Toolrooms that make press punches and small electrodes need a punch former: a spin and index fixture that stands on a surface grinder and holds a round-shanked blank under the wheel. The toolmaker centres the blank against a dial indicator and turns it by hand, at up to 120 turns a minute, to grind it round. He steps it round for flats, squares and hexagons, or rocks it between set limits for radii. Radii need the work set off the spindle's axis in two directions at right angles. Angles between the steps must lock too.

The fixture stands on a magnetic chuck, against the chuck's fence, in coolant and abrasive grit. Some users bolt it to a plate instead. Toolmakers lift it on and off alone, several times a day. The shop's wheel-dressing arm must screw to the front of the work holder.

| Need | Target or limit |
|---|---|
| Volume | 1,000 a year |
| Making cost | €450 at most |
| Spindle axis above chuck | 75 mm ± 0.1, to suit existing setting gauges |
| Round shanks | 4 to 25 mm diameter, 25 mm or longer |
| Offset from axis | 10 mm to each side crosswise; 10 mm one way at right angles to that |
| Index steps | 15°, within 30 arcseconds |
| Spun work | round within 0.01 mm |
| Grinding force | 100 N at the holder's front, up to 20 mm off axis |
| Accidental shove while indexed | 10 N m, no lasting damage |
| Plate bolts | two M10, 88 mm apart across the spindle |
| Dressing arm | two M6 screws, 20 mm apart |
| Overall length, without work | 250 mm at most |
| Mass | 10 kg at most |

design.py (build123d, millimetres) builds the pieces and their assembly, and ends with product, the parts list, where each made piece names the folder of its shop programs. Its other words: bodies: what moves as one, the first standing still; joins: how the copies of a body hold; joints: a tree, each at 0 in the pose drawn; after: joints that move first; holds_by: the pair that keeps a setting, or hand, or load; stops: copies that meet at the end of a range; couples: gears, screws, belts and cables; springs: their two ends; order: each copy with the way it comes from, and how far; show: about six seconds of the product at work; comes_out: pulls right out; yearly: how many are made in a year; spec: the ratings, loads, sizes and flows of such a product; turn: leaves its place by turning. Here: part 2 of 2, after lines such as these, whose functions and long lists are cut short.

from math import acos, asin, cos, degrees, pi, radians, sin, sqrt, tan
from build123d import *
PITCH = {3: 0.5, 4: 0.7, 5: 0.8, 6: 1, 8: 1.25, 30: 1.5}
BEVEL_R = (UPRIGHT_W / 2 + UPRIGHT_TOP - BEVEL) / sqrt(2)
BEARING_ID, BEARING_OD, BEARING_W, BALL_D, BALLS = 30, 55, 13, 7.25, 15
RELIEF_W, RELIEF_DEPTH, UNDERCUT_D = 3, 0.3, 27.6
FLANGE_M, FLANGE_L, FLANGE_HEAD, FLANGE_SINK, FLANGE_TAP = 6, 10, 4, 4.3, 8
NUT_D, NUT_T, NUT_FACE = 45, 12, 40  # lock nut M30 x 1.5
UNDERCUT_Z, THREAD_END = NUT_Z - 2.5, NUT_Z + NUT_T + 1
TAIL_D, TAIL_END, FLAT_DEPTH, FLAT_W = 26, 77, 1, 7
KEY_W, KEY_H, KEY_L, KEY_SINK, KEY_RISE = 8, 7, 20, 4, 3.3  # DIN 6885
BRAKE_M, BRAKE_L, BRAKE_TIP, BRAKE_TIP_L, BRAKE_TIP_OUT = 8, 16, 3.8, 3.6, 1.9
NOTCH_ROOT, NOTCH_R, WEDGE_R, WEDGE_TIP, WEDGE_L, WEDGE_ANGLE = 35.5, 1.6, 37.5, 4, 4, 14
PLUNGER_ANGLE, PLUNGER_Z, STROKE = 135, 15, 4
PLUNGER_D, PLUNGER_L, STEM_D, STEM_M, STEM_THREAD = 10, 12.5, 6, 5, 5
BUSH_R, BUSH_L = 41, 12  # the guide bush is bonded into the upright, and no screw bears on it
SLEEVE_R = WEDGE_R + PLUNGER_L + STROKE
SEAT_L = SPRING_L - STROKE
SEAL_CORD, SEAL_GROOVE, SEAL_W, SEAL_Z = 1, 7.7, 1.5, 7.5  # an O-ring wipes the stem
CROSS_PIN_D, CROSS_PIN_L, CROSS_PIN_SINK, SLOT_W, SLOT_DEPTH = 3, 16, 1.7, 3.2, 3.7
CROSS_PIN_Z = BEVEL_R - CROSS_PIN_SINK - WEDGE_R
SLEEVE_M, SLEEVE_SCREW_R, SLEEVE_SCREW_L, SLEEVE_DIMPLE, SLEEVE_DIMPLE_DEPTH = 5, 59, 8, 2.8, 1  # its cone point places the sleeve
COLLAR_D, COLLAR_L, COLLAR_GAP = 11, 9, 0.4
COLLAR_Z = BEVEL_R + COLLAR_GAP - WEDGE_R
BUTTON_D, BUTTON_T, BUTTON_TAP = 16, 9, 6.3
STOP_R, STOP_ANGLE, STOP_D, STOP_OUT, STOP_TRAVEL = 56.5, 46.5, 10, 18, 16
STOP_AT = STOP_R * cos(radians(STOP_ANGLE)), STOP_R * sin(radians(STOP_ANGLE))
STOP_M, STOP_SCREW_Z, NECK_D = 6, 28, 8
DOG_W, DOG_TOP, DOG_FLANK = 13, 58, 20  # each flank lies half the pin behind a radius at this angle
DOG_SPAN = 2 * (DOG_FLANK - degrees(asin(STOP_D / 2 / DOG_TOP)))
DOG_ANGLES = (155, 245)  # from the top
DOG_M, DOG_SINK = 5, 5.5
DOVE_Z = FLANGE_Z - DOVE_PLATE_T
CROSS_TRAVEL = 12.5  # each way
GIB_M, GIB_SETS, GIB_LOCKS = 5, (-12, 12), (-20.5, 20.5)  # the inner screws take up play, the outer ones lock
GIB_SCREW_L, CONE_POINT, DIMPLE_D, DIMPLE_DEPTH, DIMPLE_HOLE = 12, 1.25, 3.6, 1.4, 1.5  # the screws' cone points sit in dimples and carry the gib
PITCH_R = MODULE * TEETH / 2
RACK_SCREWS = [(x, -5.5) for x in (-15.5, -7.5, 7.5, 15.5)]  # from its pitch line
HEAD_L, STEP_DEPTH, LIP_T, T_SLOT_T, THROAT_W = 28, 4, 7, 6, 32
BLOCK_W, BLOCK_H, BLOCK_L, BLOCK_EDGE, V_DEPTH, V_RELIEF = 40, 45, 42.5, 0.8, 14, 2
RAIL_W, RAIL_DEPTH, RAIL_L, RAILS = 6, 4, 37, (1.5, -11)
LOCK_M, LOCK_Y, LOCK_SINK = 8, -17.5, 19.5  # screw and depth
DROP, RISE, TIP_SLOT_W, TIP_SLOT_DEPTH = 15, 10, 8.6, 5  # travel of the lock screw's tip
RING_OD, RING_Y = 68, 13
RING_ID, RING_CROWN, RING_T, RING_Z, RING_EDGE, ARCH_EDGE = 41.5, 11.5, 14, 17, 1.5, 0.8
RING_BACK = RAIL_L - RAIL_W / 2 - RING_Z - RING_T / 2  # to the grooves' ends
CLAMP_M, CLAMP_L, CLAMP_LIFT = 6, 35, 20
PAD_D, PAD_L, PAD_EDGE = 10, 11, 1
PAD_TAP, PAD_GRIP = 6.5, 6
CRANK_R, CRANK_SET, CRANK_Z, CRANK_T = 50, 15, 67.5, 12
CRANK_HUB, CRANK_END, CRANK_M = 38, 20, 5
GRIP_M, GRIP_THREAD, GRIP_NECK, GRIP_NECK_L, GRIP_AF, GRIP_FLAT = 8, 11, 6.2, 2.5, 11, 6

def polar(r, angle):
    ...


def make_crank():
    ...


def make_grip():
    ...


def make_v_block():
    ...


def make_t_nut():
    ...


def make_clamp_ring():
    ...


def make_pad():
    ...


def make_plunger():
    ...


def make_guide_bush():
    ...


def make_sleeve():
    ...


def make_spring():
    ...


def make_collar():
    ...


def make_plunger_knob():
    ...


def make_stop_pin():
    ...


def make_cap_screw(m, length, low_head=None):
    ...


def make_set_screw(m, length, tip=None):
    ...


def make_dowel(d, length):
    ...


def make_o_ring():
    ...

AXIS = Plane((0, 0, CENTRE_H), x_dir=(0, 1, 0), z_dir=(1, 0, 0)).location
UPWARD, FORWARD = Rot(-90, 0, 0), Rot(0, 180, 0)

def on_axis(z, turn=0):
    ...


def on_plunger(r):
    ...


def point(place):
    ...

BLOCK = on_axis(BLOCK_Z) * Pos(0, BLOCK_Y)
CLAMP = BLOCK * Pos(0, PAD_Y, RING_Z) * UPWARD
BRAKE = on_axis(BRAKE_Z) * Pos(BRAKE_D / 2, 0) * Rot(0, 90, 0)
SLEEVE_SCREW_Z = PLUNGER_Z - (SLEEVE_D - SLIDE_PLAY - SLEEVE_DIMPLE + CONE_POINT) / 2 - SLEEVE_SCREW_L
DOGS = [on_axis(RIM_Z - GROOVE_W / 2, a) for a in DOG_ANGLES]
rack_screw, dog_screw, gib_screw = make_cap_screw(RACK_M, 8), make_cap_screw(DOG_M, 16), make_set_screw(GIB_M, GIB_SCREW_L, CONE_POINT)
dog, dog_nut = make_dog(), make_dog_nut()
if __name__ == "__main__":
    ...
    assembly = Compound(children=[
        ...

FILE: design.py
        on_axis(CRANK_Z, CRANK_SET) * make_crank(),  # Crank-1
        on_axis((CRANK_Z + TAIL_END) / 2, CRANK_SET) * Pos(0, TAIL_D / 2 - FLAT_DEPTH + 6) * UPWARD * make_set_screw(CRANK_M, 6),  # Crank screw-1
        on_axis(CRANK_Z + CRANK_T, CRANK_SET) * Pos(0, -CRANK_R) * make_grip(),  # Grip-1
        BLOCK * make_v_block(),  # V-block-1
        BLOCK * Pos(0, LOCK_Y, BLOCK_L + LIP_T) * make_t_nut(),  # T-nut-1
        BLOCK * Pos(0, LOCK_Y, LOCK_SINK) * FORWARD * make_cap_screw(LOCK_M, 40),  # Lock screw-1
        BLOCK * Pos(0, RING_Y, RING_Z) * make_clamp_ring(),  # Clamp ring-1
        CLAMP * Pos(0, 0, PAD_L - PAD_GRIP + CLAMP_L) * make_set_screw(CLAMP_M, CLAMP_L),  # Clamp screw-1
        CLAMP * make_pad(),  # Pad-1
        on_plunger(WEDGE_R) * make_plunger(),  # Plunger-1
        on_plunger(BUSH_R) * make_guide_bush(),  # Guide bush-1
        on_plunger(SLEEVE_R) * make_sleeve(),  # Sleeve-1
        on_plunger(SLEEVE_R + SEAL_Z) * make_o_ring(),  # Stem seal-1
        on_plunger(WEDGE_R + PLUNGER_L) * make_spring(),  # Spring-1
        on_plunger(WEDGE_R + CROSS_PIN_Z) * Pos(STEM_D / 2, 0) * Rot(0, -90, 0) * make_dowel(CROSS_PIN_D, CROSS_PIN_L),  # Cross pin-1
        on_plunger(WEDGE_R + COLLAR_Z) * make_collar(),  # Collar-1
        on_plunger(WEDGE_R + COLLAR_Z + COLLAR_L) * make_plunger_knob(),  # Plunger knob-1
        on_axis(SLEEVE_SCREW_Z) * Pos(*polar(SLEEVE_SCREW_R, PLUNGER_ANGLE)) * FORWARD * make_set_screw(SLEEVE_M, SLEEVE_SCREW_L, CONE_POINT),  # Sleeve screw-1
        on_axis(-STOP_OUT) * Pos(*STOP_AT) * make_stop_pin(),  # Stop pin-1
        on_axis(STOP_SCREW_Z) * Pos(STOP_AT[0] + NECK_D / 2 + 8, STOP_AT[1]) * Rot(0, 90, 0) * make_set_screw(STOP_M, 8),  # Stop screw-1
        *[place * dog for place in DOGS],  # Dog
        *[place * dog_nut for place in DOGS],  # Dog nut
        *[place * Pos(0, DOG_TOP - DOG_SINK) * UPWARD * dog_screw for place in DOGS],  # Dog screw
    ])

TOOL_STEEL, ALLOY, C45, FREE_CUTTING = "tool steel O1", "alloy steel 42CrMo4", "steel C45", "free-cutting steel 11SMnPb30"
MADE = {  # piece: material, finish
    "Base": (TOOL_STEEL, "ground steel"), "Upright": (C45, "satin chrome"), "Nameplate": ("aluminium 5052-H32", "aluminium"),
    "Rear cover": (C45, "bright steel"), "Spindle": (ALLOY, "ground steel"), "Spacer": (C45, "ground steel"),
    "Index wheel": (TOOL_STEEL, "ground steel"), "Shield": (C45, "ground steel"), "Dovetail plate": (TOOL_STEEL, "ground steel"),
    "Gib": (ALLOY, "dark grey steel"), "Head": (TOOL_STEEL, "ground steel"), "Rack": (ALLOY, "bright steel"),
    "Pinion shaft": (ALLOY, "bright steel"), "Feed knob": (FREE_CUTTING, "blackened steel"), "Crank": (C45, "blackened steel"),
    "Grip": (FREE_CUTTING, "chrome"), "V-block": (TOOL_STEEL, "ground steel"), "T-nut": (ALLOY, "blackened steel"),
    "Clamp ring": (ALLOY, "blackened steel"), "Pad": ("brass C360", "brass"), "Plunger": (ALLOY, "ground steel"),
    "Sleeve": (C45, "bright steel"), "Spring": ("spring steel", "spring steel"), "Collar": (FREE_CUTTING, "bright steel"),
    "Plunger knob": (FREE_CUTTING, "blackened steel"), "Stop pin": (TOOL_STEEL, "ground steel"), "Dog": (ALLOY, "dark grey steel"),
    "Dog nut": (ALLOY, "blackened steel"), "Guide bush": (TOOL_STEEL, "ground steel"),
}
SCREWS = {
    "Foot screw": "ISO4762 M8x20", "Cover screw": "ISO4762 M4x10", "Rack screw": "ISO4762 M3x8", "Lock screw": "ISO4762 M8x40",
    "Dog screw": "ISO4762 M5x16", "Knob screw": "ISO4026 M5x6", "Crank screw": "ISO4026 M5x6", "Stop screw": "ISO4026 M6x8",
}
OTHER_SCREWS = {  # piece: as ordered, grams
    "Flange screw": ("low head socket cap screw M6 x 10, DIN 7984, 10.9", 3.6), "Clamp screw": ("flat point set screw M6 x 35, 45H, socket 3", 6),
    "Gib screw": ("cone point set screw M5 x 12, ISO 4027, 45H, with locking patch", 1.3), "Slide lock screw": ("cone point set screw M5 x 12, ISO 4027, 45H", 1.3),
    "Sleeve screw": ("cone point set screw M5 x 8, ISO 4027, 45H", 0.7), "Angle lock screw": ("set screw with brass tip M8 x 16, socket 4", 3.8),
}
BEARING = {"bought": "angular contact bearing 7006, 30 x 55 x 13, 15 deg, P4, sealed 2RZ, greased, matched for light preload", "material": "bearing steel 100Cr6", "finish": "ground steel"}
DOWEL = {"material": "hardened steel, 60 HRC", "finish": "ground steel"}
pieces = {name: {"folder": name.lower().replace(" ", "_").replace("-", "_"), "material": m, "finish": f} for name, (m, f) in MADE.items()}
pieces |= {name: {"bought": size, "finish": "blackened steel"} for name, size in SCREWS.items()}
pieces |= {name: {"bought": size, "material": ALLOY, "finish": "blackened steel", "grams": g} for name, (size, g) in OTHER_SCREWS.items()}
pieces |= {
    "Bearing outer ring": BEARING | {"grams": 50}, "Bearing inner ring": BEARING | {"grams": 61},
    "Lock nut": {"bought": "precision lock nut M30 x 1.5, 45 x 12, radial screws", "material": ALLOY, "finish": "blackened steel", "grams": 78},
    "Angle lock tip": {"bought": OTHER_SCREWS["Angle lock screw"][0], "material": "brass", "finish": "brass", "grams": 0.35},
    "Stem seal": {"bought": "ORING 6x1", "material": "rubber NBR", "finish": "black rubber"},
    "Key": {"bought": "parallel key DIN6885 A 8 x 7 x 20, steel C45", "material": C45, "finish": "bright steel", "grams": 8},
    "Dowel": DOWEL | {"bought": "hardened dowel pin 6 m6 x 16, steel, ISO 8734", "grams": 3.5},
    "Diamond pin": DOWEL | {"bought": "hardened diamond locating pin 6 m6 x 16, steel", "grams": 2.9},
    "Cross pin": {"bought": "grooved pin 3 x 16, half-length grooves, steel, ISO 8745", "material": "mild steel", "finish": "bright steel", "grams": 0.9},
    "Drive pin": {"bought": "grooved pin 2 x 5, round head, steel, ISO 8746", "material": "mild steel", "finish": "zinc steel", "grams": 0.2},
}


def thread(piece, male, m, start, end, x=0, y=0):
    pieces[piece]["threads"] = [{"male": male, "d": m, "pitch": PITCH[m], "from": [x, y, start], "to": [x, y, end]}]


thread("Lock nut", False, BEARING_ID, 0, NUT_T)
for name, m, length in (("Gib screw", GIB_M, GIB_SCREW_L), ("Slide lock screw", GIB_M, GIB_SCREW_L), ("Sleeve screw", SLEEVE_M, SLEEVE_SCREW_L)):
    thread(name, True, m, 0, (m - CONE_POINT) / 2 - length)
thread("Flange screw", True, FLANGE_M, 0, -FLANGE_L)
thread("Clamp screw", True, CLAMP_M, 0, -CLAMP_L)
thread("Angle lock screw", True, BRAKE_M, BRAKE_TIP_OUT, BRAKE_L)
thread("Spindle", True, BEARING_ID, UNDERCUT_Z + RELIEF_W, THREAD_END)
thread("Grip", True, GRIP_M, -GRIP_THREAD, -GRIP_NECK_L)
thread("Crank", False, GRIP_M, 0, CRANK_T, y=-CRANK_R)
thread("Plunger", True, STEM_M, COLLAR_Z + COLLAR_L - 2, COLLAR_Z + COLLAR_L + STEM_THREAD)
thread("Plunger knob", False, STEM_M, 0, BUTTON_TAP)


def copies(name, count):
    return [f"{name}-{n + 1}" for n in range(count)]


def put(names, way=None, travel=30):
    step = {"put": [names] if isinstance(names, str) else names}
    return step | {"from": list(way), "travel": travel} if way else step


REAR, FRONT, ABOVE, BELOW, FAR = (1, 0, 0), (-1, 0, 0), (0, 0, 1), (0, 0, -1), (0, 1, 0)


def outward(angle):
    """The radial way at an angle from the top, round the spindle."""
    return [0, *polar(1, 90 + angle)]


OUT, IN = outward(PLUNGER_ANGLE - 90), outward(PLUNGER_ANGLE + 90)
SPINDLE_AXIS = {"at": point(AXIS), "axis": REAR}
FREE = {"plunger.slide": STROKE, "stop": STOP_TRAVEL, "angle lock": 360}
DOG_NEAR, DOG_FAR = DOG_ANGLES[1] - DOG_ANGLES[0] - DOG_SPAN, 360 + DOG_ANGLES[0] - DOG_ANGLES[1] - DOG_SPAN  # until the dogs meet

product = {
    "name": "Punch former",
    "yearly": 1000,
    "pieces": pieces,
    "bodies": {
        "frame": ["Base-1", "Upright-1"],
        "spindle": ["Spindle-1", "Spacer-1", "Key-1", "Index wheel-1", "Shield-1", "Lock nut-1", "Dovetail plate-1", "Gib-1", "Crank-1", "Crank screw-1", "Grip-1",
                    *copies("Bearing inner ring", 2), *copies("Flange screw", 4), *copies("Gib screw", 2), *copies("Slide lock screw", 2)],
        "head": ["Head-1", "Rack-1", *copies("Rack screw", len(RACK_SCREWS))],
        "pinion": ["Pinion shaft-1", "Feed knob-1", "Knob screw-1"],
        "block": ["V-block-1", "T-nut-1", "Lock screw-1"],
        "ring": ["Clamp ring-1"],
        "clamp": ["Clamp screw-1", "Pad-1"],
        "plunger": ["Plunger-1", "Cross pin-1", "Collar-1", "Plunger knob-1"],
        "stop": ["Stop pin-1"],
        "angle lock": ["Angle lock screw-1", "Angle lock tip-1"],
        **{f"dog {n}": [f"Dog-{n}", f"Dog nut-{n}", f"Dog screw-{n}"] for n in (1, 2)},
    },
    # Grip, pad and plunger knob are set on their threads with thread-locker
    # The outer rings have a transition fit; the preload holds each against its shoulder
    "joins": [["Dowel-1", "Upright-1", "press"], ["Diamond pin-1", "Upright-1", "press"], ["Cross pin-1", "Plunger-1", "press"],
              ["Index wheel-1", "Spindle-1", "press"], ["Guide bush-1", "Upright-1", "glue"],
              *[[ring, "Spindle-1", "press"] for ring in copies("Bearing inner ring", 2)],
              ["Bearing outer ring-1", "Upright-1", "press"], ["Bearing outer ring-2", "Rear cover-1", "press"],
              *[[pin, "Upright-1", "press"] for pin in copies("Drive pin", 4)]],
    # The lock screws, dog screws and stop screw stand tight here; each is slackened before its setting moves
    "joints": [
        # While the stop pin stands out, the dogs end the turn where they are set
        {"name": "spin", "type": "hinge", "on": "frame", "moves": "spindle", **SPINDLE_AXIS, "after": FREE, "holds_by": ["Plunger-1", "Index wheel-1"]},
        {"name": "plunger", "type": "turn-slide", "on": "frame", "moves": "plunger", "at": point(on_plunger(BEVEL_R)), "axis": OUT,
         "range": {"slide": [0, STROKE], "turn": [-180, 180]}, "after": {"plunger.slide": STROKE}},
        {"name": "stop", "type": "slide", "on": "frame", "moves": "stop", "at": point(AXIS * Pos(*STOP_AT)), "axis": REAR, "range": [0, STOP_TRAVEL],
         "holds_by": ["Stop screw-1", "Stop pin-1"]},
        {"name": "angle lock", "type": "screw", "on": "frame", "moves": "angle lock", "at": point(BRAKE), "axis": FAR, "pitch": PITCH[BRAKE_M],
         "range": [0, 360 * BRAKE_L / PITCH[BRAKE_M]], "comes_out": True},
        {"name": "cross", "type": "slide", "on": "spindle", "moves": "head", "at": point(on_axis(DOVE_Z)), "axis": FAR, "range": [-CROSS_TRAVEL, CROSS_TRAVEL],
         "holds_by": ["Gib-1", "Head-1"]},
        {"name": "feed", "type": "hinge", "on": "spindle", "moves": "pinion", **SPINDLE_AXIS, "range": [-degrees(CROSS_TRAVEL / PITCH_R), degrees(CROSS_TRAVEL / PITCH_R)]},
        {"name": "radial", "type": "slide", "on": "head", "moves": "block", "at": point(BLOCK * Pos(0, 0, BLOCK_L)), "axis": ABOVE, "range": [-DROP, RISE],
         "holds_by": ["T-nut-1", "Head-1"]},
        # In use the pad presses on the punch; for shanks over 19 the ring goes into the upper grooves
        {"name": "ring", "type": "slide", "on": "block", "moves": "ring", "at": point(BLOCK * Pos(0, RAILS[1], RING_Z)), "axis": FRONT, "range": [-RING_BACK, RING_Z + RING_T],
         "after": {"clamp": 360}, "comes_out": True, "holds_by": ["Pad-1", "V-block-1"]},
        {"name": "clamp", "type": "screw", "on": "ring", "moves": "clamp", "at": point(CLAMP), "axis": ABOVE, "pitch": PITCH[CLAMP_M], "range": [0, 360 * CLAMP_LIFT]},
        {"name": "dog 1", "type": "hinge", "on": "spindle", "moves": "dog 1", **SPINDLE_AXIS, "range": [-DOG_FAR, DOG_NEAR], "after": {"stop": STOP_TRAVEL},
         "holds_by": ["Dog nut-1", "Spindle-1"]},
        {"name": "dog 2", "type": "hinge", "on": "spindle", "moves": "dog 2", **SPINDLE_AXIS, "range": [-DOG_NEAR, DOG_FAR], "after": {"stop": STOP_TRAVEL},
         "holds_by": ["Dog nut-2", "Spindle-1"]},
    ],
    "stops": [{"joint": "plunger.slide", "at": 0, "between": ["Plunger-1", "Index wheel-1"]},
              {"joint": "plunger.slide", "at": STROKE, "between": ["Plunger-1", "Sleeve-1"]},
              *[{"joint": "stop", "at": at, "between": ["Stop pin-1", "Stop screw-1"]} for at in (0, STOP_TRAVEL)],
              {"joint": "angle lock", "at": 0, "between": ["Angle lock tip-1", "Index wheel-1"]},
              *[{"joint": "cross", "at": at, "between": ["Head-1", "Pinion shaft-1"]} for at in (-CROSS_TRAVEL, CROSS_TRAVEL)],
              *[{"joint": "radial", "at": at, "between": ["Lock screw-1", "Head-1"]} for at in (-DROP, RISE)],
              {"joint": "ring", "at": -RING_BACK, "between": ["Clamp ring-1", "V-block-1"]},
              {"joint": "clamp", "at": 0, "between": ["Pad-1", "V-block-1"]},
              {"joint": "clamp", "at": 360 * CLAMP_LIFT, "between": ["Pad-1", "Clamp ring-1"]}],
    "couples": [{"follows": "cross", "drive": "feed", "ratio": radians(PITCH_R), "between": ["Rack-1", "Pinion shaft-1"]}],
    "springs": [{"copy": "Spring-1", "from": ["plunger", point(on_plunger(WEDGE_R + PLUNGER_L))], "to": ["frame", point(on_plunger(SLEEVE_R + SEAT_L))]}],
    "order": [
        put("Upright-1"), put(["Dowel-1", "Diamond pin-1"], BELOW), put("Guide bush-1", OUT),
        # The front bearing is pushed in by its outer ring; a tube backs its inner ring while the spindle goes through
        put(["Bearing inner ring-1", "Bearing outer ring-1"], FRONT), put("Spindle-1", FRONT, 130),
        {"put": ["Key-1"], "path": [[(KEY_SINK + 1) * v for v in outward(CRANK_SET)], [80, 0, 0]]},
        put("Index wheel-1", REAR, 80), put("Rear cover-1", REAR, 60), put(copies("Cover screw", 4), REAR, 50), put("Spacer-1", REAR, 60),
        put(["Bearing inner ring-2", "Bearing outer ring-2"], REAR, 50), put("Shield-1", REAR), put("Lock nut-1", REAR),
        put(["Angle lock screw-1", "Angle lock tip-1"], FAR),
        {"group": "plunger", "steps": [put("Sleeve-1"), put("Stem seal-1", OUT), put("Spring-1", IN), put("Plunger-1", IN, 50), put("Cross pin-1", REAR),
                                       put("Collar-1", OUT), put("Plunger knob-1", OUT)]},
        put("@plunger", OUT, 40), put("Sleeve screw-1", FRONT),
        put(copies("Dog nut", 2), FRONT), put("Dovetail plate-1", FRONT), put(copies("Flange screw", 4), FRONT),
        *[put(f"{name}-{n + 1}", outward(a)) for n, a in enumerate(DOG_ANGLES) for name in ("Dog", "Dog screw")],
        put("Base-1", BELOW), put(copies("Foot screw", 4), BELOW), put("Gib-1", FRONT),
        {"group": "head", "steps": [put("Head-1"), put("Rack-1", REAR), put(copies("Rack screw", len(RACK_SCREWS)), REAR)]},
        put("@head", FAR, 110), put(copies("Gib screw", 2) + copies("Slide lock screw", 2), ABOVE),
        put("Pinion shaft-1", REAR, 120), put("Crank-1", REAR, 40), put("Crank screw-1", outward(CRANK_SET)), put("Grip-1", REAR),
        put("Feed knob-1", REAR), put("Knob screw-1", ABOVE), put("Stop pin-1", REAR, 70), put("Stop screw-1", FAR),
        put("T-nut-1", ABOVE, 90), put("V-block-1", FRONT), put("Lock screw-1", FRONT, 60),
        {"group": "clamp", "steps": [put("Clamp ring-1"), put("Clamp screw-1", ABOVE, 45), put("Pad-1", BELOW, 40)]},
        put("@clamp", FRONT), put("Nameplate-1", ABOVE), put(copies("Drive pin", 4), ABOVE),
    ],
    "spec": {
        "size": [225, None, None], "grams": 7950,
        "mates": [["Spindle-1", "shaft seat 7006"], ["Upright-1", "housing seat 7006"], ["Rear cover-1", "housing seat 7006"],
                  ["Spindle-1", "keyed shaft 30"], ["Index wheel-1", "keyed hub 30"], ["Spindle-1", "KM 6 thread"]],
        "work": [{"drive": "feed", "by": "finger", "out": "cross", "travel": 2 * CROSS_TRAVEL, "newtons": 30}],
        # It stands by itself, but against the grinding force the magnetic chuck holds its base
        "loads": [{"on": "V-block-1", "newtons": 100, "way": BELOW, "at": point(BLOCK)}, {"joint": "spin", "newton_metres": 10}, {"joint": "feed", "newton_metres": 3}],
    },
    "show": [
        {"move": {"clamp": 1800, "radial": 6}, "seconds": 1}, {"move": {"feed": 100}, "seconds": 0.7}, {"move": {"feed": 0}, "seconds": 0.5},
        {"move": FREE, "seconds": 0.5}, {"move": {"plunger.turn": 90}, "seconds": 0.4}, {"move": {"spin": 720}, "seconds": 2.5},
        {"move": {"plunger.turn": 0}, "seconds": 0.3}, {"move": {"plunger.slide": 0}, "seconds": 0.3},
    ],
}
